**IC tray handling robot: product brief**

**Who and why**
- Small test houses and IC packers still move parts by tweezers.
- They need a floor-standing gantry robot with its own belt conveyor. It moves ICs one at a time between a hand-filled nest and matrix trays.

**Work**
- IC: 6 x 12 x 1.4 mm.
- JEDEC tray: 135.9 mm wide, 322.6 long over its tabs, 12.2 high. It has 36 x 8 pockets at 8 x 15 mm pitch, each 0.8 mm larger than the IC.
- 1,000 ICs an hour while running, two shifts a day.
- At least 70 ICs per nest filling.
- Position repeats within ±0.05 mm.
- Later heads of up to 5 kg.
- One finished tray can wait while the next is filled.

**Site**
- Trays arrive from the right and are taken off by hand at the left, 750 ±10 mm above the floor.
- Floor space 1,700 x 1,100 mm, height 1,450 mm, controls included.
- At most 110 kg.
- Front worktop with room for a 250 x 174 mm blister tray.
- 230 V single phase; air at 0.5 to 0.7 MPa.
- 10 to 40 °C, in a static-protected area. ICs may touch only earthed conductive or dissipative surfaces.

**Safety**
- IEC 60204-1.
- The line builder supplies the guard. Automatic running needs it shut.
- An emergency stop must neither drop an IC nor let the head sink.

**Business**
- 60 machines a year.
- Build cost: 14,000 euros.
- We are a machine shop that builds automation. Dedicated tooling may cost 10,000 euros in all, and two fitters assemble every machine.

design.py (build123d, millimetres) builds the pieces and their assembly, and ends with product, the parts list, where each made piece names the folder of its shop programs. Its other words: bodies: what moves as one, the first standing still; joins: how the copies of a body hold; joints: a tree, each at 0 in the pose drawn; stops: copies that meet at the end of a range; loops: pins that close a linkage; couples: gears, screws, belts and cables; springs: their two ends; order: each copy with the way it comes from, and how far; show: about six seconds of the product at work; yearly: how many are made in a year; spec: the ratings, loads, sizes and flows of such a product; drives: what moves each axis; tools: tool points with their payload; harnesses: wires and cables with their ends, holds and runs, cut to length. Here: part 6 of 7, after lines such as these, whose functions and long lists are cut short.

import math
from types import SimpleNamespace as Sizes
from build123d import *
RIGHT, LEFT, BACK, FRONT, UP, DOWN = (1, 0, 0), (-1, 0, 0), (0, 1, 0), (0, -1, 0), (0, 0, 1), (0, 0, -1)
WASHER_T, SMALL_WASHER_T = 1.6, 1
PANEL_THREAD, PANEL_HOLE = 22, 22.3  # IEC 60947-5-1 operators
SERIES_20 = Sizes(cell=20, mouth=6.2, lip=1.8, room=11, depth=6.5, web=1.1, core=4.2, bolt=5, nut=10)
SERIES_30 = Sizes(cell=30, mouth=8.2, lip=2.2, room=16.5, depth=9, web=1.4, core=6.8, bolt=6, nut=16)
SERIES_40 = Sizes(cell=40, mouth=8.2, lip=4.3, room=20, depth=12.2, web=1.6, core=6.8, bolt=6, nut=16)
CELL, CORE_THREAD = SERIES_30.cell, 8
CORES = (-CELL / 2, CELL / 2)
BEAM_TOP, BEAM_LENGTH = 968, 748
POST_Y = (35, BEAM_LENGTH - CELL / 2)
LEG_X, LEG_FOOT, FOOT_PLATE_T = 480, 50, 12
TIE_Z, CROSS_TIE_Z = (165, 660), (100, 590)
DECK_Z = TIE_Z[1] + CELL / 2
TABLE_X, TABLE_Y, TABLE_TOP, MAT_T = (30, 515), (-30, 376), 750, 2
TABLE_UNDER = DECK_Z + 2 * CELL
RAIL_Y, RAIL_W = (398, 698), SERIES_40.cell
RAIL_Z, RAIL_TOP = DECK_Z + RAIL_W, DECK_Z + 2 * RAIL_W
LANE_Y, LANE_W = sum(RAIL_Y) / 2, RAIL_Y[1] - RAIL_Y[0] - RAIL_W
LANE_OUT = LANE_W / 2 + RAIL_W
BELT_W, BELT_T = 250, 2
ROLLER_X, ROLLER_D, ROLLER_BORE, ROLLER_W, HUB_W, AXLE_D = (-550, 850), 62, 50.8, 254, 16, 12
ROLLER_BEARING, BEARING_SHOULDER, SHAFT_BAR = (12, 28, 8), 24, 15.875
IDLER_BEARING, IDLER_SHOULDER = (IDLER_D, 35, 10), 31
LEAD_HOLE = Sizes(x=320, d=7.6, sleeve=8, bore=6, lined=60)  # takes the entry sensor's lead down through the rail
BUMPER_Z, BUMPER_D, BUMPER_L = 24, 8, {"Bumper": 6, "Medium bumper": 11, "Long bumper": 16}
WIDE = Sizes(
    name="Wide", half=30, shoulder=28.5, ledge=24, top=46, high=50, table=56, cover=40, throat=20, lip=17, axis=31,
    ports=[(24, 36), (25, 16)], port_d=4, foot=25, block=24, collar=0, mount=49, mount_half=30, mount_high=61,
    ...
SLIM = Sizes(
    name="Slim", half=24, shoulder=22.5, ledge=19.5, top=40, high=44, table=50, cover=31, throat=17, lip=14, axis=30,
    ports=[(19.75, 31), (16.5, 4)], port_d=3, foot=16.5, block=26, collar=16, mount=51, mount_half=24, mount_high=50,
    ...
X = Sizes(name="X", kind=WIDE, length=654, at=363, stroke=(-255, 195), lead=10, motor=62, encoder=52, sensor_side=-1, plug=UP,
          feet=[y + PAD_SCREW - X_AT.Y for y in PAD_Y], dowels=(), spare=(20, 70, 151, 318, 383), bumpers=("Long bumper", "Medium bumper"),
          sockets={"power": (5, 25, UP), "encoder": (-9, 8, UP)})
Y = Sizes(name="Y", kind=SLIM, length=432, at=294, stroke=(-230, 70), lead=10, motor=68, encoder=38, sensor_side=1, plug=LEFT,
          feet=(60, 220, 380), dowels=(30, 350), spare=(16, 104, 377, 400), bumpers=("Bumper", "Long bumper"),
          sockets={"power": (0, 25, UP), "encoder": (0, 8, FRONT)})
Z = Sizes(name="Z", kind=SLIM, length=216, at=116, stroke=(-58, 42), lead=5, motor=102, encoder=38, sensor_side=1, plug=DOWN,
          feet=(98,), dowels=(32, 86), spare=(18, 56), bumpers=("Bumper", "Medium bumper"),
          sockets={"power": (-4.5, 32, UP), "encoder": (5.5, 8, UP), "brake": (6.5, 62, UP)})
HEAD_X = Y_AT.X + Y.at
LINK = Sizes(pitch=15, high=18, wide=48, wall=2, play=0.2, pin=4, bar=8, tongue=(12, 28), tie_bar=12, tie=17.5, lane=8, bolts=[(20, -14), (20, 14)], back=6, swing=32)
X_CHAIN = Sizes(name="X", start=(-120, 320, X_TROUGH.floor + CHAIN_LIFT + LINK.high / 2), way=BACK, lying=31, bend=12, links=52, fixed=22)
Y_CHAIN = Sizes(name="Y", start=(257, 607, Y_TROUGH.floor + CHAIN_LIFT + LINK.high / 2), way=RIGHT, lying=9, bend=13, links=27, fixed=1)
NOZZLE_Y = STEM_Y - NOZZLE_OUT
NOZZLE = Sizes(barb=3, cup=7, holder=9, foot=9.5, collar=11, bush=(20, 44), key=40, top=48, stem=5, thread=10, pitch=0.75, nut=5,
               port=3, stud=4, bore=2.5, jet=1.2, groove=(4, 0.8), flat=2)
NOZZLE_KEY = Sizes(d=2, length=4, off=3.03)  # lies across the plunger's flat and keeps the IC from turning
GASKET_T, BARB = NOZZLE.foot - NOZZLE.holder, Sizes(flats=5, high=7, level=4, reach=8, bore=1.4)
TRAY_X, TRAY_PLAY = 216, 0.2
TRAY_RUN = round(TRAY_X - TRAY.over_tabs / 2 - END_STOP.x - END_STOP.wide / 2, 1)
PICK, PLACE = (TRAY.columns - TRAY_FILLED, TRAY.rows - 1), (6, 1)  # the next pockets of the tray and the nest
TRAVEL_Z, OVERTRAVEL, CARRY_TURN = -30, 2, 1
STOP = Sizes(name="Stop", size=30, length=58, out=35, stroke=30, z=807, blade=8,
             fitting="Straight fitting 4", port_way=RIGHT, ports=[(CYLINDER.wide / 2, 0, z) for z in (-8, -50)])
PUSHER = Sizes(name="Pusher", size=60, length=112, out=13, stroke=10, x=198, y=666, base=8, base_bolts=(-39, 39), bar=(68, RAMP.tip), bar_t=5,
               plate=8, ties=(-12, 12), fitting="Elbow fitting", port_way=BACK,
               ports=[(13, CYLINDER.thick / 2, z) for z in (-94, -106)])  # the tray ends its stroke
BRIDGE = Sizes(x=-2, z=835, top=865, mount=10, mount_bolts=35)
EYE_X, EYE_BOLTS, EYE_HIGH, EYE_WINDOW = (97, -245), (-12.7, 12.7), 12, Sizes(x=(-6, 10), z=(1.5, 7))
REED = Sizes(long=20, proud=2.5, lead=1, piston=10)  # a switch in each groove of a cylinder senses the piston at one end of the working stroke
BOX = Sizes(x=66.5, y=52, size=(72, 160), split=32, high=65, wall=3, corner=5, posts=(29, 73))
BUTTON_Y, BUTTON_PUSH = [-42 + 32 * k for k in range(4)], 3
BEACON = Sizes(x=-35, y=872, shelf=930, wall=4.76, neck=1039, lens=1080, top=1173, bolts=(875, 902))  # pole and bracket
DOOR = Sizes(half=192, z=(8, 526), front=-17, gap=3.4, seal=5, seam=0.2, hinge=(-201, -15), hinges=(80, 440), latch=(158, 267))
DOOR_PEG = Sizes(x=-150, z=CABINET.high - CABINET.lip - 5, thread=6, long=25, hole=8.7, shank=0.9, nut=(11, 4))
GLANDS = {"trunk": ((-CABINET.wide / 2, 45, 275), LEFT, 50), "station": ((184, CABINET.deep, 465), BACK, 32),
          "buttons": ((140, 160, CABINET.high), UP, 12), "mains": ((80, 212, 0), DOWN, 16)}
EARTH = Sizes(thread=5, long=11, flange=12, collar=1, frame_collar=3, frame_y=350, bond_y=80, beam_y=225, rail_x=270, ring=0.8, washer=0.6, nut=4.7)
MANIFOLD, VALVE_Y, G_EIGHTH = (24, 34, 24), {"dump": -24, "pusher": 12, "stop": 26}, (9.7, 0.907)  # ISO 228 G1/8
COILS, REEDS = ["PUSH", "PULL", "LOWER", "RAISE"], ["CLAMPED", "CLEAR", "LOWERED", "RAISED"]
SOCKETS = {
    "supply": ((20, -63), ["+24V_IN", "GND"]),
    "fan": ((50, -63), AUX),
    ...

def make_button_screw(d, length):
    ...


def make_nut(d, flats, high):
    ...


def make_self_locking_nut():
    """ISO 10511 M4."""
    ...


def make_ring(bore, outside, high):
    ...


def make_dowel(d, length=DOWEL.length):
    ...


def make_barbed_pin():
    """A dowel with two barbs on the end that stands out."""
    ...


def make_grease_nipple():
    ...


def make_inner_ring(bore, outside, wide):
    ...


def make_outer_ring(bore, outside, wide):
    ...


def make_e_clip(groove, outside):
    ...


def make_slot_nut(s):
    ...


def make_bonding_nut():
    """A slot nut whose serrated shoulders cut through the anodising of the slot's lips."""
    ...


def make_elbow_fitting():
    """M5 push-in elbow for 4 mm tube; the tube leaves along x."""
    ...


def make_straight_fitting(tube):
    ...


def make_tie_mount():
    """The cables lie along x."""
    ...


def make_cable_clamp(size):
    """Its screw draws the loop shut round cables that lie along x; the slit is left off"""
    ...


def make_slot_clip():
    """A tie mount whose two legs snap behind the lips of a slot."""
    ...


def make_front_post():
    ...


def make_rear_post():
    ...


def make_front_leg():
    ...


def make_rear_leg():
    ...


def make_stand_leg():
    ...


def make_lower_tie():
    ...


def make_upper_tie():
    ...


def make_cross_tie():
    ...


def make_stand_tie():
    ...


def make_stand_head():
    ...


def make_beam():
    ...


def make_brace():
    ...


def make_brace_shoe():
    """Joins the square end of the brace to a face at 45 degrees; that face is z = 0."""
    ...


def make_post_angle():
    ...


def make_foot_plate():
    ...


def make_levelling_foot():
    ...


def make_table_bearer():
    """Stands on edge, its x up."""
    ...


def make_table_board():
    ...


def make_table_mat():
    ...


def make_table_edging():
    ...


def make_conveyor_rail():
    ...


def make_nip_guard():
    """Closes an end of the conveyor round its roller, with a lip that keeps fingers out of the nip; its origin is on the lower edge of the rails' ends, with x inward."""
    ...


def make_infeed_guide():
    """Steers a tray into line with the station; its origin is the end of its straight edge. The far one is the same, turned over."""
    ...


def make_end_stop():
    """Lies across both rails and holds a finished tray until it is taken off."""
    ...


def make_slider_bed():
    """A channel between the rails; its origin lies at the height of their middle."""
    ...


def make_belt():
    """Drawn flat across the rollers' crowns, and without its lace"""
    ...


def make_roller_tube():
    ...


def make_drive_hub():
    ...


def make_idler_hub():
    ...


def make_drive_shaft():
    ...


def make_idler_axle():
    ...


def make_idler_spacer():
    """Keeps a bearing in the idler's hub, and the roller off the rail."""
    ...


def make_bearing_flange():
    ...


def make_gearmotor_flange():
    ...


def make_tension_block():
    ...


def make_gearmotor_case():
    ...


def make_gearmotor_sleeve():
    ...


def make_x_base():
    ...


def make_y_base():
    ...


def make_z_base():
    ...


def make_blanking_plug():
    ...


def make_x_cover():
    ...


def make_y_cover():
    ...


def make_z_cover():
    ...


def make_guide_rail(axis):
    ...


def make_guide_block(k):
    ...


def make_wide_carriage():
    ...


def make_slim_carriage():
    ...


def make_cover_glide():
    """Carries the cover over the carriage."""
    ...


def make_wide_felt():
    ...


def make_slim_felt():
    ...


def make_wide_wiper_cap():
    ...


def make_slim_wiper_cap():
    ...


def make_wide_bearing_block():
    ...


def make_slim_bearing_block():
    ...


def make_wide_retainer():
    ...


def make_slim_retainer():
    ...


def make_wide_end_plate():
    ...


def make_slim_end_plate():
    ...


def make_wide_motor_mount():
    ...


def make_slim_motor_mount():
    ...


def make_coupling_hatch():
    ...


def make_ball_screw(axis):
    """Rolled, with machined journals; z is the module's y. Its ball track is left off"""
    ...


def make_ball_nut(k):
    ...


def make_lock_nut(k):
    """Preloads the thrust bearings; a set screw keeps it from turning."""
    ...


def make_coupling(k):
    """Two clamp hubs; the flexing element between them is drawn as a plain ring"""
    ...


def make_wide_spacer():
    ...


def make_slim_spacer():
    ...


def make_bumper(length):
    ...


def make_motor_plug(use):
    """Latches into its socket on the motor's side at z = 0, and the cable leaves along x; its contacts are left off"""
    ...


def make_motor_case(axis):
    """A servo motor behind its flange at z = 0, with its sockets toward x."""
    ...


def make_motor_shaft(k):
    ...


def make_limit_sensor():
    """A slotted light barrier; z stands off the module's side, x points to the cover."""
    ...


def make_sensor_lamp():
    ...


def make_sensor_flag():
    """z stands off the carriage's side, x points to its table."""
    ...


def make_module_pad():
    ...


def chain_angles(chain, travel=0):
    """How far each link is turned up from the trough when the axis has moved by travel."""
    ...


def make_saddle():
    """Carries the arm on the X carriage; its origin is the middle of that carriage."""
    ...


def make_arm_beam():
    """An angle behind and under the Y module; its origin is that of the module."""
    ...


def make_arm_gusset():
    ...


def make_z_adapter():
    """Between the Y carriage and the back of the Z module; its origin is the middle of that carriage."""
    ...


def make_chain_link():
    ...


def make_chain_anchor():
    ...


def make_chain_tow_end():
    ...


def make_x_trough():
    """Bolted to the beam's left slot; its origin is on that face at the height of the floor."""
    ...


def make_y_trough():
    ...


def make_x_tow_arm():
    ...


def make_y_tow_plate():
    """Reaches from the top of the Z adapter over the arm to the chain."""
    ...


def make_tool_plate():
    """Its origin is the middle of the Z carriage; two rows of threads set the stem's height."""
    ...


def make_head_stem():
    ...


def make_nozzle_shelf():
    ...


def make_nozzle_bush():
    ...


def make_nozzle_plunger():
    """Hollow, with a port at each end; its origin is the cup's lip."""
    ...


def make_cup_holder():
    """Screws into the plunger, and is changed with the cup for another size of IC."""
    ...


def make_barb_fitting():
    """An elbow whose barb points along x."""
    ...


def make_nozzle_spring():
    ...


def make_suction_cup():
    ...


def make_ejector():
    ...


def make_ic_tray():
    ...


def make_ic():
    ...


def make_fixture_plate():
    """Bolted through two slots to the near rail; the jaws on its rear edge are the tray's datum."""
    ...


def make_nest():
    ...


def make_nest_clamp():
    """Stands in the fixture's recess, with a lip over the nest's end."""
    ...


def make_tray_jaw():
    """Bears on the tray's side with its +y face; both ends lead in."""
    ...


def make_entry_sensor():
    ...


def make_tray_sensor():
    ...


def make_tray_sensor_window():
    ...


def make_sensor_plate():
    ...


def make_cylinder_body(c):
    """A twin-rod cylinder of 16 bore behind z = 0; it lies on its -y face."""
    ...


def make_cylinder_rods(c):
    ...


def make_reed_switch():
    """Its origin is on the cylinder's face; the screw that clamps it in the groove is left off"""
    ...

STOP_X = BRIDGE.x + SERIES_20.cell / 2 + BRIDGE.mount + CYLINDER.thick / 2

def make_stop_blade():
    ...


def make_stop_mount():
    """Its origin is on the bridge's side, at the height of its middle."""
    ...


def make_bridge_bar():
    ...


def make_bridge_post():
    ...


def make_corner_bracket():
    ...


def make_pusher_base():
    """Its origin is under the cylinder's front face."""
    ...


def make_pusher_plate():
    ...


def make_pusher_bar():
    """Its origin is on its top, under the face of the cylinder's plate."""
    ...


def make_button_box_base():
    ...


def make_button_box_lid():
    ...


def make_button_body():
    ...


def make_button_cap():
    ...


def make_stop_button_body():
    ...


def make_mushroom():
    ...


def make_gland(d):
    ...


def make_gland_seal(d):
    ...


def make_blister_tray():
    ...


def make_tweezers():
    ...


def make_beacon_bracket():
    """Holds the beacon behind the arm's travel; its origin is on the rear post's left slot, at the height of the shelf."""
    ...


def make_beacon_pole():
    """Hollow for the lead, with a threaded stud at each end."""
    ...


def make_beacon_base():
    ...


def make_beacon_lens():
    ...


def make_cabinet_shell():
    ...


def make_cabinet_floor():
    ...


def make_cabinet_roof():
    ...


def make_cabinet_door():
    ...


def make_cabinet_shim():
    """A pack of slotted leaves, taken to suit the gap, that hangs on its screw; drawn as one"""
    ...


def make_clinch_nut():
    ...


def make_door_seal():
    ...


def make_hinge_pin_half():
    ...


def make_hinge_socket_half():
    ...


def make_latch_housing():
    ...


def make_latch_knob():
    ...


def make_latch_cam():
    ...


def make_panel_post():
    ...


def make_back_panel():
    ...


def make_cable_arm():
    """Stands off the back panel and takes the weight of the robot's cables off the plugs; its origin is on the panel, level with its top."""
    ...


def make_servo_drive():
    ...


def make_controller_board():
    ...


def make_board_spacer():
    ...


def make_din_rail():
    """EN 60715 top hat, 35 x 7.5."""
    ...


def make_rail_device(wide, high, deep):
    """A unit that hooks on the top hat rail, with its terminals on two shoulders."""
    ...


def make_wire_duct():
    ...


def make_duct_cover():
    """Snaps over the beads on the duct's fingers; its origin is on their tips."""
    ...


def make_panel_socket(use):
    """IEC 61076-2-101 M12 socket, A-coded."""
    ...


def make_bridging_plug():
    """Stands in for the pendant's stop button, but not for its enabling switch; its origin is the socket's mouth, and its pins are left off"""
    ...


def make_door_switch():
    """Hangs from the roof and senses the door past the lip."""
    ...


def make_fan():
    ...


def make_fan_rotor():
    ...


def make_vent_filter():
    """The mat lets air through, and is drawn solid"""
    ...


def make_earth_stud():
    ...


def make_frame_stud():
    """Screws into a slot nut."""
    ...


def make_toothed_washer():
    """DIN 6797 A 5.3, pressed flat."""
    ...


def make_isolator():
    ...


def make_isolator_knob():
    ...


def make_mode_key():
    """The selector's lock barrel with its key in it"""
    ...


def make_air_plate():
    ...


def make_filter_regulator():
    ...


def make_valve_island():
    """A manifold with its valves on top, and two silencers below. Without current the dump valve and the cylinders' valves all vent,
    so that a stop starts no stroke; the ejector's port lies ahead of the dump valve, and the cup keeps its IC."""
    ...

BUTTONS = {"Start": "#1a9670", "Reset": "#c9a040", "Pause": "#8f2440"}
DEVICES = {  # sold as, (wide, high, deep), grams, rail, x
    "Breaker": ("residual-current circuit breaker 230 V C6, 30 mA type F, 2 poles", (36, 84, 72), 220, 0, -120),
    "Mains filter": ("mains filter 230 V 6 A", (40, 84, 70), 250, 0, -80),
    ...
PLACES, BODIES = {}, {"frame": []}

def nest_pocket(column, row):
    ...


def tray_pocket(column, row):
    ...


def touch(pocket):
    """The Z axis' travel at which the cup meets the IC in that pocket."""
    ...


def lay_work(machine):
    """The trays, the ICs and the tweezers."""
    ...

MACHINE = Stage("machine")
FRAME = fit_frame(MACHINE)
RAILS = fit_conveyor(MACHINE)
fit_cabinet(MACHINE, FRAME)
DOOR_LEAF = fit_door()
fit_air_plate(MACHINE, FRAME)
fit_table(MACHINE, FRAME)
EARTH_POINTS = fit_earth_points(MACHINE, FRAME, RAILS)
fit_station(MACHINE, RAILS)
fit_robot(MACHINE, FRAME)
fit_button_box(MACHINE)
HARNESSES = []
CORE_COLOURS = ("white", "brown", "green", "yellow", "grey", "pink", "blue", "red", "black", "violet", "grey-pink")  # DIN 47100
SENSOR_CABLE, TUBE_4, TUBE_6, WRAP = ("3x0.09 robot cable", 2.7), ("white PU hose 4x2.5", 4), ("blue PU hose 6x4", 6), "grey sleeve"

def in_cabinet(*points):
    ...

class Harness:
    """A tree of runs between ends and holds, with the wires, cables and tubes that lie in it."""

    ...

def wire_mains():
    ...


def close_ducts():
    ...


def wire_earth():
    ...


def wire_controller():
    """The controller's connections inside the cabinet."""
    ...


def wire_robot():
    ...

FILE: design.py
def wire_station():
    h, top = Harness("Station"), CROSS_TIE_Z[1] + CELL
    inner, outer = h.fork(*in_cabinet((180, 160, 445)), (-2, -1, -3)), h.fork(*in_cabinet(Vector(GLANDS["station"][0]) + (0, 48, 0)), BACK)
    for name in ("station", "cylinders", "valves", "conveyor"):
        h.run(h.socket(name, fitted_in_place=True), inner)
    across = h.ties("Cross tie-3", [(x, POST_Y[1], top) for x in (380, 240, 100)], UP, LEFT, 13, slot=True)
    h.run(inner, h.gland("Station gland-1"), outer,
          *h.ties("Upper tie-2", [(LEG_X - CELL, y, TIE_Z[1]) for y in (482, 630)], LEFT, BACK, 13, slot=True), *across)
    entry = h.end("entry", "Entry sensor-1", "solder", (6, -18, 0), FRONT)
    below, above = h.fork((345, RAIL_Y[0], 634), (-2, 0, 1)), h.fork((LEAD_HOLE.x, RAIL_Y[0], RAIL_TOP - 20), UP)
    h.run(outer, (395, 393, 618), below, *[(LEAD_HOLE.x, RAIL_Y[0], z) for z in (DECK_Z, RAIL_Z)], above, entry)
    h.run(below, (368, 380, 618), (370, 335, 580), h.stud("bond"))
    for name, copy, high, way in (("fixture", EARTH_POINTS.fixture, EARTH.washer, (above, 52, (LEAD_HOLE.x, RAIL_Y[0], RAIL_TOP), (319, 390, 764))),
                                  ("near rail", EARTH_POINTS.rails[0], EARTH.frame_collar, [below]), ("far rail", EARTH_POINTS.rails[1], EARTH.frame_collar, across[:1])):
        h.run(*way, h.end(name, copy, "ring M5", (0, 0, high), RIGHT, UP))
        h.wires.append(["PE", "bond.1", f"{name}.1", "0.75 mm2 green-yellow flex"])
    valves = h.end("island", "Valve island-1", "lead", (0, MANIFOLD[1], 12), BACK)
    h.run(across[1], (205, 755, 626), valves)
    tray, outfeed = (h.end(name, f"Tray sensor-{n}", "lead", (-22, 0, EYE_HIGH / 2), LEFT) for n, name in enumerate(("tray", "exit"), 1))
    h.run(across[2], *h.ties("Rear post-1", [(CELL, POST_Y[1], 730)], RIGHT, UP, 3, slot=True), (35, 715, 778), (46, 694, 785), tray)
    left = h.fork((-15, 709, 627), LEFT)
    motor, beacon = h.end("motor", "Gearmotor case-1", "screw", (20, 50, 82), RIGHT), h.end("beacon", "Beacon base-1", "screw", (0, 0, 12), DOWN)
    rail = h.ties("Conveyor rail-2", [(x, LANE_Y + LANE_OUT, RAIL_Z) for x in range(-115, -500, -115)], BACK, LEFT, 7)
    post = h.ties("Rear post-1", [(-CELL, POST_Y[1], z) for z in (700, 820)], LEFT, UP, 6, slot=True)
    h.run(across[2], (35, 710, 627), left, (-70, 724, 680), *rail, motor)
    h.run(rail[1], (-280, 727, 742), (-289, 704, 765), outfeed)
    h.run(left, (-39, 716, 641), *post, (-36, 768, 855), (BEACON.x, BEACON.y - 20, 875), *[(BEACON.x, BEACON.y, z) for z in (905, BEACON.shelf, BEACON.neck)], beacon)
    h.lead(SENSOR_CABLE, "station", (1, 3), tray)
    h.lead(SENSOR_CABLE, "station", (4, 6), entry)
    h.lead(SENSOR_CABLE, "station", (7, 9), outfeed)
    h.lead(("2x0.14 cable", 3.2), "station", (10, 11), beacon, amps=0.1)
    h.lead(("8x0.14 cable", 4.9), "valves", (1, 8), valves, CORE_COLOURS, 0.13)
    h.lead(("3x0.5 cable", 5.1), "conveyor", (1, 3), motor, amps=1.5)

    pusher, = h.ties("Conveyor rail-2", [(PUSHER.x, LANE_Y + LANE_OUT, RAIL_Z)], BACK, UP, 5)
    stop = h.ties("Bridge bar-1", [(BRIDGE.x, y, BRIDGE.z + SERIES_20.cell) for y in (660, 610)], UP, BACK, 5)
    forks = h.fork((PUSHER.x, 800, 762), DOWN), h.fork((STOP_X - 4, 574, 880), (-1, 1, 0))
    h.run(across[1], (202, 728, 662), pusher, (PUSHER.x, 745, 741), forks[0])
    h.run(post[1], (-34, 724, 860), (-14, 696, 873), *stop, forks[1])
    for n, reed in enumerate(REEDS):
        switch = h.end(reed.lower(), f"Reed switch-{n + 1}", "lead", (0, REED.lead, -REED.long / 2), DOWN)
        h.run(forks[n // 2], switch)
        h.lead(("2x0.09 robot cable", 3), "cylinders", (2 * n + 1, 2 * n + 2), switch)


def wire_buttons():
    h, nets = Harness("Buttons", after="Box gland-2"), SOCKETS["buttons"][1]
    h.ends["strip"] = {"by": "strip", "at": [BOX.x, 120, 767], "along": list(FRONT)}
    h.mouths["strip"] = [(Vector(h.ends["strip"]["at"]), Vector(FRONT))]
    under = h.ties("Table board-1", [(x, 215, TABLE_UNDER) for x in (320, 190, 60)], DOWN, LEFT, 5)
    gland = h.gland("Box gland-2")
    h.run(h.socket("buttons", fitted_in_place=True), h.gland("Box gland-1"), *under)
    h.run(under[-1], (20, 216, 729), (-6, 228, 734), (-18, 250, 748), (-10, 272, 763), (23, 274, 773), (44, 274, 784), (62, 275, 803), (59, 270, 820),
          (41, 258, 832), (23, 242, 838), (11, 226, 834), (12, 208, 820), (29, 193, 794), (50, 184, 774), (64, 168, 768), gland, dressed=True)
    h.run(gland, "strip", dressed=True)
    h.lead(("8x0.14 cable", 4.9), "buttons", (1, 8), "strip", CORE_COLOURS)
    before = "strip"
    for name, y in zip(("Emergency stop", *(f"{button} button" for button in reversed(BUTTONS))), reversed(BUTTON_Y)):
        contacts = h.end(name, f"{name}-1", "screw", (9.5, 0, -30), RIGHT, BACK, pitch=4)
        fork = h.fork((BOX.x + 4, BOX.y + min(y + 12, BUTTON_Y[-1] - 2), TABLE_TOP + 11), FRONT) if y > BUTTON_Y[0] else None
        h.run(*filter(None, (before, fork)), (BOX.x + 24, BOX.y + y - 6, TABLE_TOP + 18), contacts)
        before = fork
    pins = ["Pause button.1", "Start button.2", "Reset button.2", "Pause button.2", *(f"Emergency stop.{n}" for n in range(1, 5))]
    h.wires += [[net, f"strip.{n}", pin, f"0.14 mm2 {colour}", 0.05] for n, (net, pin, colour) in enumerate(zip(nets, pins, CORE_COLOURS), 1)]
    h.wires += [[nets[0], f"{a} button.1", f"{b} button.1", "0.14 mm2 white", 0.05] for a, b in (("Pause", "Reset"), ("Reset", "Start"))]


def pipe_air():
    h = Harness("Air inlet")
    ends = h.outside("works air", (LEG_X, 850, 5), FRONT), h.fitting("regulator", "Straight fitting 6-1")
    h.run(ends[0], *h.ties("Rear leg-1", [(LEG_X, BEAM_LENGTH, z) for z in range(85, 500, 105)], BACK, UP, 6),
          *h.ties("Rear leg-1", [(LEG_X, BEAM_LENGTH, 515)], BACK, (-1, 0, 1), 6), ends[1])
    h.cable(TUBE_6, *ends)

    h = Harness("Air feed")
    ends = h.fitting("regulator", "Straight fitting 6-2"), h.fitting("island", "Straight fitting 6-3")
    h.run(*ends)
    h.cable(TUBE_6, *ends)

    h = Harness("Vacuum")
    ends = h.fitting("ejector", "Elbow fitting-4"), h.end("nozzle", "Barb fitting-1", "fitting", (BARB.reach, 0, BARB.level), RIGHT)
    h.run(ends[0], 124, (HEAD_X - 7, 374, 895), ends[1])  # a half circle that opens and shuts with the plunger, so that the spring alone presses on the IC
    h.cable(TUBE_4, *ends)

    h = Harness("Cylinders")
    island, riser = h.fork((110, 763, 565), LEFT), h.ties("Rear post-1", [(CORES[1], BEAM_LENGTH, z) for z in (635, 750)], BACK, UP, 10, slot=True)
    forks = h.fork((135, 766, 796), RIGHT), h.fork((STOP_X + 6, 672, 826), FRONT)
    h.run(island, (42, 760, 582), *riser, (40, 762, 787), (89, 764, 796), forks[0])
    h.run(riser[1], (34, 754, 798), (40, 715, 820), forks[1])
    for n, port in enumerate(("Elbow fitting-1", "Elbow fitting-2", "Straight fitting 4-6", "Straight fitting 4-7")):
        valve, cylinder = h.fitting(f"valve {n + 1}", f"Straight fitting 4-{n + 2}"), h.fitting(f"cylinder {n + 1}", port)
        h.run(valve, island)
        h.run(forks[n // 2], cylinder)
        h.cable(TUBE_4, valve, cylinder)


def lay(*groups):
    """Fits the tie mounts of those harnesses, and lays them after the last."""
    for group in groups:
        group()
    for harness in HARNESSES:
        harness.setdefault("after", MACHINE.steps[-1]["put"][-1])


lay(wire_mains)
close_ducts()
lay(wire_earth, wire_controller, wire_robot, wire_station, wire_buttons, pipe_air)
MACHINE.take(DOOR_LEAF, UP, 20, [(-3.5, 0, 0), (0, -100, 0)])
MACHINE.screw("Button", DOOR_PEG.thread, DOOR_PEG.long, in_cabinet((DOOR_PEG.x, DOOR.front, DOOR_PEG.z)), FRONT, "door")
lay_work(MACHINE)


# ---------------------------------------------------------------- The show
def chain_pose(chain, travel):
    """The hinges of a chain that rolls; two are left to close it on its tow point."""
    now, drawn = chain_angles(chain, travel), chain_angles(chain)
    free = (chain.lying + 4, chain.links - 2)
    return {f"{chain.name} chain {n}": round(now[n] - now[n - 1] - drawn[n] + drawn[n - 1], 3) for n in range(chain.fixed, chain.links) if n not in free}


def traverse(start, end, loaded=False, speed=450):
    """Moves the head between two (X, Y) values in a straight line, in steps at which a chain link lifts."""
    shares = {1}
    for a, b in zip(start, end):
        shares |= {(v - a) / (b - a) for v in range(-19 * LINK.pitch, 19 * LINK.pitch, 2 * LINK.pitch) if min(a, b) < v < max(a, b)}
    steps, before = [], 0
    for share in sorted(shares):
        x, y = (round(a + (b - a) * share, 2) for a, b in zip(start, end))
        carried = {"picked IC.turn": round(share * CARRY_TURN, 5)} if loaded else {}
        steps.append({"move": {"X axis": x, "Y axis": y, **chain_pose(X_CHAIN, x), **chain_pose(Y_CHAIN, y), **carried},
                      "seconds": round((share - before) * math.dist(start, end) / speed, 3), "steady": True})
        before = share
    return steps


def over(pocket):
    return pocket.Y - NOZZLE_Y, pocket.X - HEAD_X


def stroke(z, loaded):
    return {"move": {"Z axis": z, **({"picked IC.slide": round(touch(SOURCE) - z, 2)} if loaded else {})}, "seconds": 0.4}


def dip(pocket, loaded):
    """Down until the nozzle's spring gives, and up again with the IC or without it."""
    presses = [{"move": {"Z axis": touch(pocket) + give, "nozzle": give}, "seconds": 0.1} for give in (OVERTRAVEL, 0)]
    return [stroke(touch(pocket), loaded), *presses, stroke(TRAVEL_Z, not loaded)]


SOURCE, TARGET = tray_pocket(*PICK), nest_pocket(*PLACE)
SHOW = [{"move": {"start button": BUTTON_PUSH, **chain_pose(X_CHAIN, 0), **chain_pose(Y_CHAIN, 0)}, "seconds": 0.15}, {"light": True, "seconds": 0.1},
        {"move": {"start button": 0, "pusher": -TRAY_PLAY, "Z axis": TRAVEL_Z}, "seconds": 0.25},
        *traverse((0, 0), over(SOURCE)), *dip(SOURCE, False), *traverse(over(SOURCE), over(TARGET), True), *dip(TARGET, True), *traverse(over(TARGET), (0, 0)),
        {"move": {"pusher": PUSHER.stroke, "stop": STOP.stroke}, "seconds": 0.4},
        {"move": {"conveyor": round(math.degrees(TRAY_RUN / (ROLLER_D / 2 + BELT_T / 2))), "tray": TRAY_RUN}, "seconds": 3.5, "steady": True},
        {"move": {"pusher": 0, "stop": 0, "Z axis": 0}, "seconds": 0.4}]


def copies(piece, name):
    return [place * piece for place in PLACES[name]]


if __name__ == "__main__":
    assembly = Compound(children=[
        *copies(make_beam(), "Beam"),  # Beam
        *copies(make_front_post(), "Front post"),  # Front post
        *copies(make_rear_post(), "Rear post"),  # Rear post
        *copies(make_front_leg(), "Front leg"),  # Front leg
        *copies(make_rear_leg(), "Rear leg"),  # Rear leg
        *copies(make_stand_leg(), "Stand leg"),  # Stand leg
        *copies(make_lower_tie(), "Lower tie"),  # Lower tie
        *copies(make_upper_tie(), "Upper tie"),  # Upper tie
        *copies(make_cross_tie(), "Cross tie"),  # Cross tie
        *copies(make_stand_tie(), "Stand tie"),  # Stand tie
        *copies(make_stand_head(), "Stand head"),  # Stand head
        *copies(make_brace(), "Brace"),  # Brace
        *copies(make_table_bearer(), "Table bearer"),  # Table bearer
        *copies(make_bridge_bar(), "Bridge bar"),  # Bridge bar
        *copies(make_bridge_post(), "Bridge post"),  # Bridge post
        *copies(make_conveyor_rail(), "Conveyor rail"),  # Conveyor rail
        *copies(make_x_base(), "X base"),  # X base
        *copies(make_y_base(), "Y base"),  # Y base
        *copies(make_z_base(), "Z base"),  # Z base
        *copies(make_arm_beam(), "Arm beam"),  # Arm beam
        *copies(make_brace_shoe(), "Brace shoe"),  # Brace shoe
        *copies(make_post_angle(), "Post angle"),  # Post angle
        *copies(make_foot_plate(), "Foot plate"),  # Foot plate
        *copies(make_roller_tube(), "Roller tube"),  # Roller tube
        *copies(make_drive_hub(), "Drive hub"),  # Drive hub
        *copies(make_idler_hub(), "Idler hub"),  # Idler hub
        *copies(make_bearing_flange(), "Bearing flange"),  # Bearing flange
        *copies(make_gearmotor_flange(), "Gearmotor flange"),  # Gearmotor flange
        *copies(make_tension_block(), "Tension block"),  # Tension block
        *copies(make_wide_bearing_block(), "Wide bearing block"),  # Wide bearing block
        *copies(make_saddle(), "Saddle"),  # Saddle
        *copies(make_arm_gusset(), "Arm gusset"),  # Arm gusset
        *copies(make_z_adapter(), "Z adapter"),  # Z adapter
        *copies(make_x_tow_arm(), "X tow arm"),  # X tow arm
        *copies(make_y_tow_plate(), "Y tow plate"),  # Y tow plate
        *copies(make_tool_plate(), "Tool plate"),  # Tool plate
        *copies(make_head_stem(), "Head stem"),  # Head stem
        *copies(make_nozzle_shelf(), "Nozzle shelf"),  # Nozzle shelf
        *copies(make_fixture_plate(), "Fixture plate"),  # Fixture plate
        *copies(make_nest(), "Nest"),  # Nest
        *copies(make_nest_clamp(), "Nest clamp"),  # Nest clamp
        *copies(make_stop_blade(), "Stop blade"),  # Stop blade
        *copies(make_stop_mount(), "Stop mount"),  # Stop mount
        *copies(make_pusher_base(), "Pusher base"),  # Pusher base
        *copies(make_pusher_plate(), "Pusher plate"),  # Pusher plate
        *copies(make_pusher_bar(), "Pusher bar"),  # Pusher bar
        *copies(make_infeed_guide(), "Infeed guide"),  # Infeed guide
        *copies(make_end_stop(), "End stop"),  # End stop
        *copies(make_sensor_flag(), "Sensor flag"),  # Sensor flag
        *copies(make_wide_carriage(), "Wide carriage"),  # Wide carriage
        *copies(make_slim_carriage(), "Slim carriage"),  # Slim carriage
        *copies(make_wide_motor_mount(), "Wide motor mount"),  # Wide motor mount
        *copies(make_slim_motor_mount(), "Slim motor mount"),  # Slim motor mount
        *copies(make_slim_bearing_block(), "Slim bearing block"),  # Slim bearing block
        *copies(make_wide_end_plate(), "Wide end plate"),  # Wide end plate
        *copies(make_slim_end_plate(), "Slim end plate"),  # Slim end plate
        *copies(make_wide_wiper_cap(), "Wide wiper cap"),  # Wide wiper cap
        *copies(make_slim_wiper_cap(), "Slim wiper cap"),  # Slim wiper cap
        *copies(make_tray_jaw(), "Tray jaw"),  # Tray jaw
        *copies(make_cover_glide(), "Cover glide"),  # Cover glide
        *copies(make_wide_felt(), "Wide felt"),  # Wide felt
        *copies(make_slim_felt(), "Slim felt"),  # Slim felt
        *copies(make_x_cover(), "X cover"),  # X cover
        *copies(make_y_cover(), "Y cover"),  # Y cover
        *copies(make_z_cover(), "Z cover"),  # Z cover
        *copies(make_slider_bed(), "Slider bed"),  # Slider bed
        *copies(make_x_trough(), "X trough"),  # X trough
        *copies(make_y_trough(), "Y trough"),  # Y trough
        *copies(make_sensor_plate(), "Sensor plate"),  # Sensor plate
        *copies(make_beacon_bracket(), "Beacon bracket"),  # Beacon bracket
        *copies(make_air_plate(), "Air plate"),  # Air plate
        *copies(make_nip_guard(), "Nip guard"),  # Nip guard
        *copies(make_cable_arm(), "Cable arm"),  # Cable arm
        *copies(make_nozzle_plunger(), "Nozzle plunger"),  # Nozzle plunger
        *copies(make_wide_spacer(), "Wide spacer"),  # Wide spacer
        *copies(make_slim_spacer(), "Slim spacer"),  # Slim spacer
        *copies(make_wide_retainer(), "Wide retainer"),  # Wide retainer
        *copies(make_slim_retainer(), "Slim retainer"),  # Slim retainer
        *copies(make_drive_shaft(), "Drive shaft"),  # Drive shaft
        *copies(make_idler_axle(), "Idler axle"),  # Idler axle
        *copies(make_idler_spacer(), "Idler spacer"),  # Idler spacer
        *copies(make_module_pad(), "Module pad"),  # Module pad
        *copies(make_nozzle_spring(), "Nozzle spring"),  # Nozzle spring
        *copies(make_nozzle_bush(), "Nozzle bush"),  # Nozzle bush
        *copies(make_cup_holder(), "Cup holder"),  # Cup holder
        *copies(make_beacon_pole(), "Beacon pole"),  # Beacon pole
        *copies(make_coupling_hatch(), "Coupling hatch"),  # Coupling hatch
        *copies(make_cabinet_shell(), "Cabinet shell"),  # Cabinet shell
        *copies(make_cabinet_floor(), "Cabinet floor"),  # Cabinet floor
        *copies(make_cabinet_roof(), "Cabinet roof"),  # Cabinet roof
        *copies(make_cabinet_door(), "Cabinet door"),  # Cabinet door
        *copies(make_panel_post(), "Panel post"),  # Panel post
        *copies(make_back_panel(), "Back panel"),  # Back panel
        *copies(make_table_board(), "Table board"),  # Table board
        *copies(make_table_mat(), "Table mat"),  # Table mat
        *copies(make_table_edging(), "Table edging"),  # Table edging
        *copies(make_door_seal(), "Door seal"),  # Door seal
        *copies(make_controller_board(), "Controller board"),  # Controller board
        *copies(make_slot_nut(SERIES_20), "Slot nut 20"),  # Slot nut 20
        *copies(make_slot_nut(SERIES_30), "Slot nut 30"),  # Slot nut 30
        *copies(make_slot_nut(SERIES_40), "Slot nut 40"),  # Slot nut 40
        *copies(make_bonding_nut(), "Bonding nut"),  # Bonding nut
        *copies(make_ring(5.3, 10, SMALL_WASHER_T), "Washer M5"),  # Washer M5
        *copies(make_ring(6.4, 12, WASHER_T), "Washer M6"),  # Washer M6
        *copies(make_nut(10, 16, 5), "Foot nut"),  # Foot nut
        *copies(make_nut(6, 10, 3.2), "Take-up nut"),  # Take-up nut
        *copies(make_nut(NOZZLE.thread, 16, NOZZLE.nut), "Nozzle nut"),  # Nozzle nut
        *copies(make_nut(12, 18, 6), "Pole nut"),  # Pole nut
        *copies(make_e_clip(4, 9), "Nozzle clip"),  # Nozzle clip
        *copies(make_dowel(NOZZLE_KEY.d, NOZZLE_KEY.length), "Nozzle key"),  # Nozzle key
        *copies(make_ring(NOZZLE.port + 0.1, 5, GASKET_T), "Port gasket"),  # Port gasket
        *copies(make_barb_fitting(), "Barb fitting"),  # Barb fitting
        *copies(make_levelling_foot(), "Levelling foot"),  # Levelling foot
        *copies(make_belt(), "Belt"),  # Belt
        *copies(make_inner_ring(*ROLLER_BEARING), "Roller bearing inner"),  # Roller bearing inner
        *copies(make_outer_ring(*ROLLER_BEARING), "Roller bearing outer"),  # Roller bearing outer
        *copies(make_inner_ring(*IDLER_BEARING), "Idler bearing inner"),  # Idler bearing inner
        *copies(make_outer_ring(*IDLER_BEARING), "Idler bearing outer"),  # Idler bearing outer
        *copies(make_gearmotor_case(), "Gearmotor case"),  # Gearmotor case
        *copies(make_gearmotor_sleeve(), "Gearmotor sleeve"),  # Gearmotor sleeve
        *copies(make_inner_ring(*WIDE.bearing), "Wide thrust bearing inner"),  # Wide thrust bearing inner
        *copies(make_inner_ring(*WIDE.floating), "Wide floating bearing inner"),  # Wide floating bearing inner
        *copies(make_outer_ring(*WIDE.bearing), "Wide thrust bearing outer"),  # Wide thrust bearing outer
        *copies(make_outer_ring(*WIDE.floating), "Wide floating bearing outer"),  # Wide floating bearing outer
        *copies(make_lock_nut(WIDE), "Wide lock nut"),  # Wide lock nut
        *copies(make_e_clip(WIDE.clip, 12), "Wide clip"),  # Wide clip
        *copies(make_guide_block(WIDE), "Wide guide block"),  # Wide guide block
        *copies(make_inner_ring(*SLIM.bearing), "Slim thrust bearing inner"),  # Slim thrust bearing inner
        *copies(make_inner_ring(*SLIM.floating), "Slim floating bearing inner"),  # Slim floating bearing inner
        *copies(make_outer_ring(*SLIM.bearing), "Slim thrust bearing outer"),  # Slim thrust bearing outer
        *copies(make_outer_ring(*SLIM.floating), "Slim floating bearing outer"),  # Slim floating bearing outer
        *copies(make_lock_nut(SLIM), "Slim lock nut"),  # Slim lock nut
        *copies(make_e_clip(SLIM.clip, 11), "Slim clip"),  # Slim clip
        *copies(make_guide_block(SLIM), "Slim guide block"),  # Slim guide block
        *copies(make_ball_screw(X), "X ball screw"),  # X ball screw
        *copies(make_ball_nut(X.kind), "X ball nut"),  # X ball nut
        *copies(make_guide_rail(X), "X guide rail"),  # X guide rail
        *copies(make_motor_case(X), "X motor case"),  # X motor case
        *copies(make_motor_shaft(X.kind), "X motor shaft"),  # X motor shaft
        *copies(make_ball_screw(Y), "Y ball screw"),  # Y ball screw
        *copies(make_ball_nut(Y.kind), "Y ball nut"),  # Y ball nut
        *copies(make_guide_rail(Y), "Y guide rail"),  # Y guide rail
        *copies(make_motor_case(Y), "Y motor case"),  # Y motor case

        *copies(make_motor_shaft(Y.kind), "Y motor shaft"),  # Y motor shaft
        *copies(make_ball_screw(Z), "Z ball screw"),  # Z ball screw
        *copies(make_ball_nut(Z.kind), "Z ball nut"),  # Z ball nut
        *copies(make_guide_rail(Z), "Z guide rail"),  # Z guide rail
        *copies(make_motor_case(Z), "Z motor case"),  # Z motor case
        *copies(make_motor_shaft(Z.kind), "Z motor shaft"),  # Z motor shaft
        *copies(make_coupling(WIDE), "Wide coupling"),  # Wide coupling
        *copies(make_coupling(SLIM), "Slim coupling"),  # Slim coupling
        *copies(make_motor_plug("power"), "Motor power plug"),  # Motor power plug
        *copies(make_motor_plug("encoder"), "Motor encoder plug"),  # Motor encoder plug
        *copies(make_motor_plug("brake"), "Motor brake plug"),  # Motor brake plug
        *copies(make_bumper(BUMPER_L["Bumper"]), "Bumper"),  # Bumper
        *copies(make_bumper(BUMPER_L["Medium bumper"]), "Medium bumper"),  # Medium bumper
        *copies(make_bumper(BUMPER_L["Long bumper"]), "Long bumper"),  # Long bumper
        *copies(make_blanking_plug(), "Blanking plug"),  # Blanking plug
        *copies(make_dowel(WIDE.dowel), "Dowel 4"),  # Dowel 4
        *copies(make_dowel(SLIM.dowel), "Dowel 3"),  # Dowel 3
        *copies(make_grease_nipple(), "Grease nipple"),  # Grease nipple
        *copies(make_barbed_pin(), "Cap pin"),  # Cap pin
        *copies(make_self_locking_nut(), "Chain nut"),  # Chain nut
        *copies(make_cabinet_shim(), "Cabinet shim"),  # Cabinet shim
        *copies(make_clinch_nut(), "Clinch nut"),  # Clinch nut
        *copies(make_limit_sensor(), "Limit sensor"),  # Limit sensor
        *copies(make_sensor_lamp(), "Sensor lamp"),  # Sensor lamp
        *copies(make_chain_link(), "Chain link"),  # Chain link
        *copies(make_chain_anchor(), "Chain anchor"),  # Chain anchor
        *copies(make_chain_tow_end(), "Chain tow end"),  # Chain tow end
        *copies(make_suction_cup(), "Suction cup"),  # Suction cup
        *copies(make_ejector(), "Ejector"),  # Ejector
        *copies(make_elbow_fitting(), "Elbow fitting"),  # Elbow fitting
        *copies(make_cylinder_body(STOP), "Stop cylinder"),  # Stop cylinder
        *copies(make_cylinder_rods(STOP), "Stop rods"),  # Stop rods
        *copies(make_cylinder_body(PUSHER), "Pusher cylinder"),  # Pusher cylinder
        *copies(make_cylinder_rods(PUSHER), "Pusher rods"),  # Pusher rods
        *copies(make_corner_bracket(), "Corner bracket"),  # Corner bracket
        *copies(make_reed_switch(), "Reed switch"),  # Reed switch
        *copies(make_entry_sensor(), "Entry sensor"),  # Entry sensor
        *copies(make_tray_sensor(), "Tray sensor"),  # Tray sensor
        *copies(make_tray_sensor_window(), "Tray sensor window"),  # Tray sensor window
        *copies(make_ic_tray(), "IC tray"),  # IC tray
        *copies(make_ic(), "IC"),  # IC
        *copies(make_blister_tray(), "Blister tray"),  # Blister tray
        *copies(make_tweezers(), "Tweezers"),  # Tweezers
        *copies(make_button_box_base(), "Button box base"),  # Button box base
        *copies(make_button_box_lid(), "Button box lid"),  # Button box lid
        *copies(make_button_body(), "Start button"),  # Start button
        *copies(make_button_cap(), "Start cap"),  # Start cap
        *copies(make_button_body(), "Reset button"),  # Reset button
        *copies(make_button_cap(), "Reset cap"),  # Reset cap
        *copies(make_button_body(), "Pause button"),  # Pause button
        *copies(make_button_cap(), "Pause cap"),  # Pause cap
        *copies(make_stop_button_body(), "Emergency stop"),  # Emergency stop
        *copies(make_mushroom(), "Mushroom"),  # Mushroom
        *copies(make_nut(PANEL_THREAD, 25, 3), "Panel nut"),  # Panel nut
        *copies(make_gland(12), "Box gland"),  # Box gland
        *copies(make_gland(16), "Cabinet gland"),  # Cabinet gland
        *copies(make_gland(32), "Station gland"),  # Station gland
        *copies(make_gland(50), "Trunk gland"),  # Trunk gland
        *copies(make_gland_seal(32), "Station gland seal"),  # Station gland seal
        *copies(make_gland_seal(50), "Trunk gland seal"),  # Trunk gland seal
        *copies(make_nut(16, 22, 5), "Gland nut"),  # Gland nut
        *copies(make_nut(12, 17, 5), "Small gland nut"),  # Small gland nut
        *copies(make_nut(32, 41, 5), "Station gland nut"),  # Station gland nut
        *copies(make_nut(50, 60, 5), "Trunk gland nut"),  # Trunk gland nut
        *copies(make_tie_mount(), "Tie mount"),  # Tie mount
        *copies(make_slot_clip(), "Slot clip"),  # Slot clip
        *copies(make_cable_clamp("Small"), "Small cable clamp"),  # Small cable clamp
        *copies(make_cable_clamp("Large"), "Large cable clamp"),  # Large cable clamp
        *copies(make_earth_stud(), "Earth stud"),  # Earth stud
        *copies(make_frame_stud(), "Frame stud"),  # Frame stud
        *copies(make_panel_socket("Pendant"), "Pendant socket"),  # Pendant socket
        *copies(make_panel_socket("Guard"), "Guard socket"),  # Guard socket
        *copies(make_bridging_plug(), "Bridging plug"),  # Bridging plug
        *copies(make_toothed_washer(), "Earth washer"),  # Earth washer
        *copies(make_nut(EARTH.thread, 8, EARTH.nut), "Earth nut"),  # Earth nut
        *copies(make_ring(LEAD_HOLE.bore, LEAD_HOLE.sleeve, LEAD_HOLE.lined), "Lead bush"),  # Lead bush
        *copies(make_vent_filter(), "Vent filter"),  # Vent filter
        *copies(make_straight_fitting(4), "Straight fitting 4"),  # Straight fitting 4
        *copies(make_straight_fitting(6), "Straight fitting 6"),  # Straight fitting 6
        *copies(make_beacon_base(), "Beacon base"),  # Beacon base
        *copies(make_beacon_lens(), "Beacon lens"),  # Beacon lens
        *copies(make_hinge_pin_half(), "Hinge pin half"),  # Hinge pin half
        *copies(make_hinge_socket_half(), "Hinge socket half"),  # Hinge socket half
        *copies(make_latch_housing(), "Latch housing"),  # Latch housing
        *copies(make_latch_knob(), "Latch knob"),  # Latch knob
        *copies(make_latch_cam(), "Latch cam"),  # Latch cam
        *copies(make_isolator(), "Isolator"),  # Isolator
        *copies(make_isolator_knob(), "Isolator knob"),  # Isolator knob
        *copies(make_button_body(), "Mode selector"),  # Mode selector
        *copies(make_mode_key(), "Mode key"),  # Mode key
        *copies(make_door_switch(), "Door switch"),  # Door switch
        *copies(make_servo_drive(), "Servo drive"),  # Servo drive
        *copies(make_board_spacer(), "Board spacer"),  # Board spacer
        *copies(make_din_rail(), "DIN rail"),  # DIN rail
        *copies(make_wire_duct(), "Wire duct"),  # Wire duct
        *copies(make_duct_cover(), "Duct cover"),  # Duct cover
        *copies(make_fan(), "Fan"),  # Fan
        *copies(make_fan_rotor(), "Fan rotor"),  # Fan rotor
        *copies(make_filter_regulator(), "Filter regulator"),  # Filter regulator
        *copies(make_valve_island(), "Valve island"),  # Valve island
        *copies(make_rail_device(*DEVICES["Breaker"][1]), "Breaker"),  # Breaker
        *copies(make_rail_device(*DEVICES["Mains filter"][1]), "Mains filter"),  # Mains filter
        *copies(make_rail_device(*DEVICES["Contactor"][1]), "Contactor"),  # Contactor
        *copies(make_rail_device(*DEVICES["Safety relay"][1]), "Safety relay"),  # Safety relay
        *copies(make_rail_device(*DEVICES["Power supply"][1]), "Power supply"),  # Power supply
        *copies(make_rail_device(*DEVICES["Mains terminals"][1]), "Mains terminals"),  # Mains terminals
        *copies(make_button_screw(3, 5), "Button screw M3x5"),  # Button screw M3x5
        *copies(make_button_screw(3, 6), "Button screw M3x6"),  # Button screw M3x6
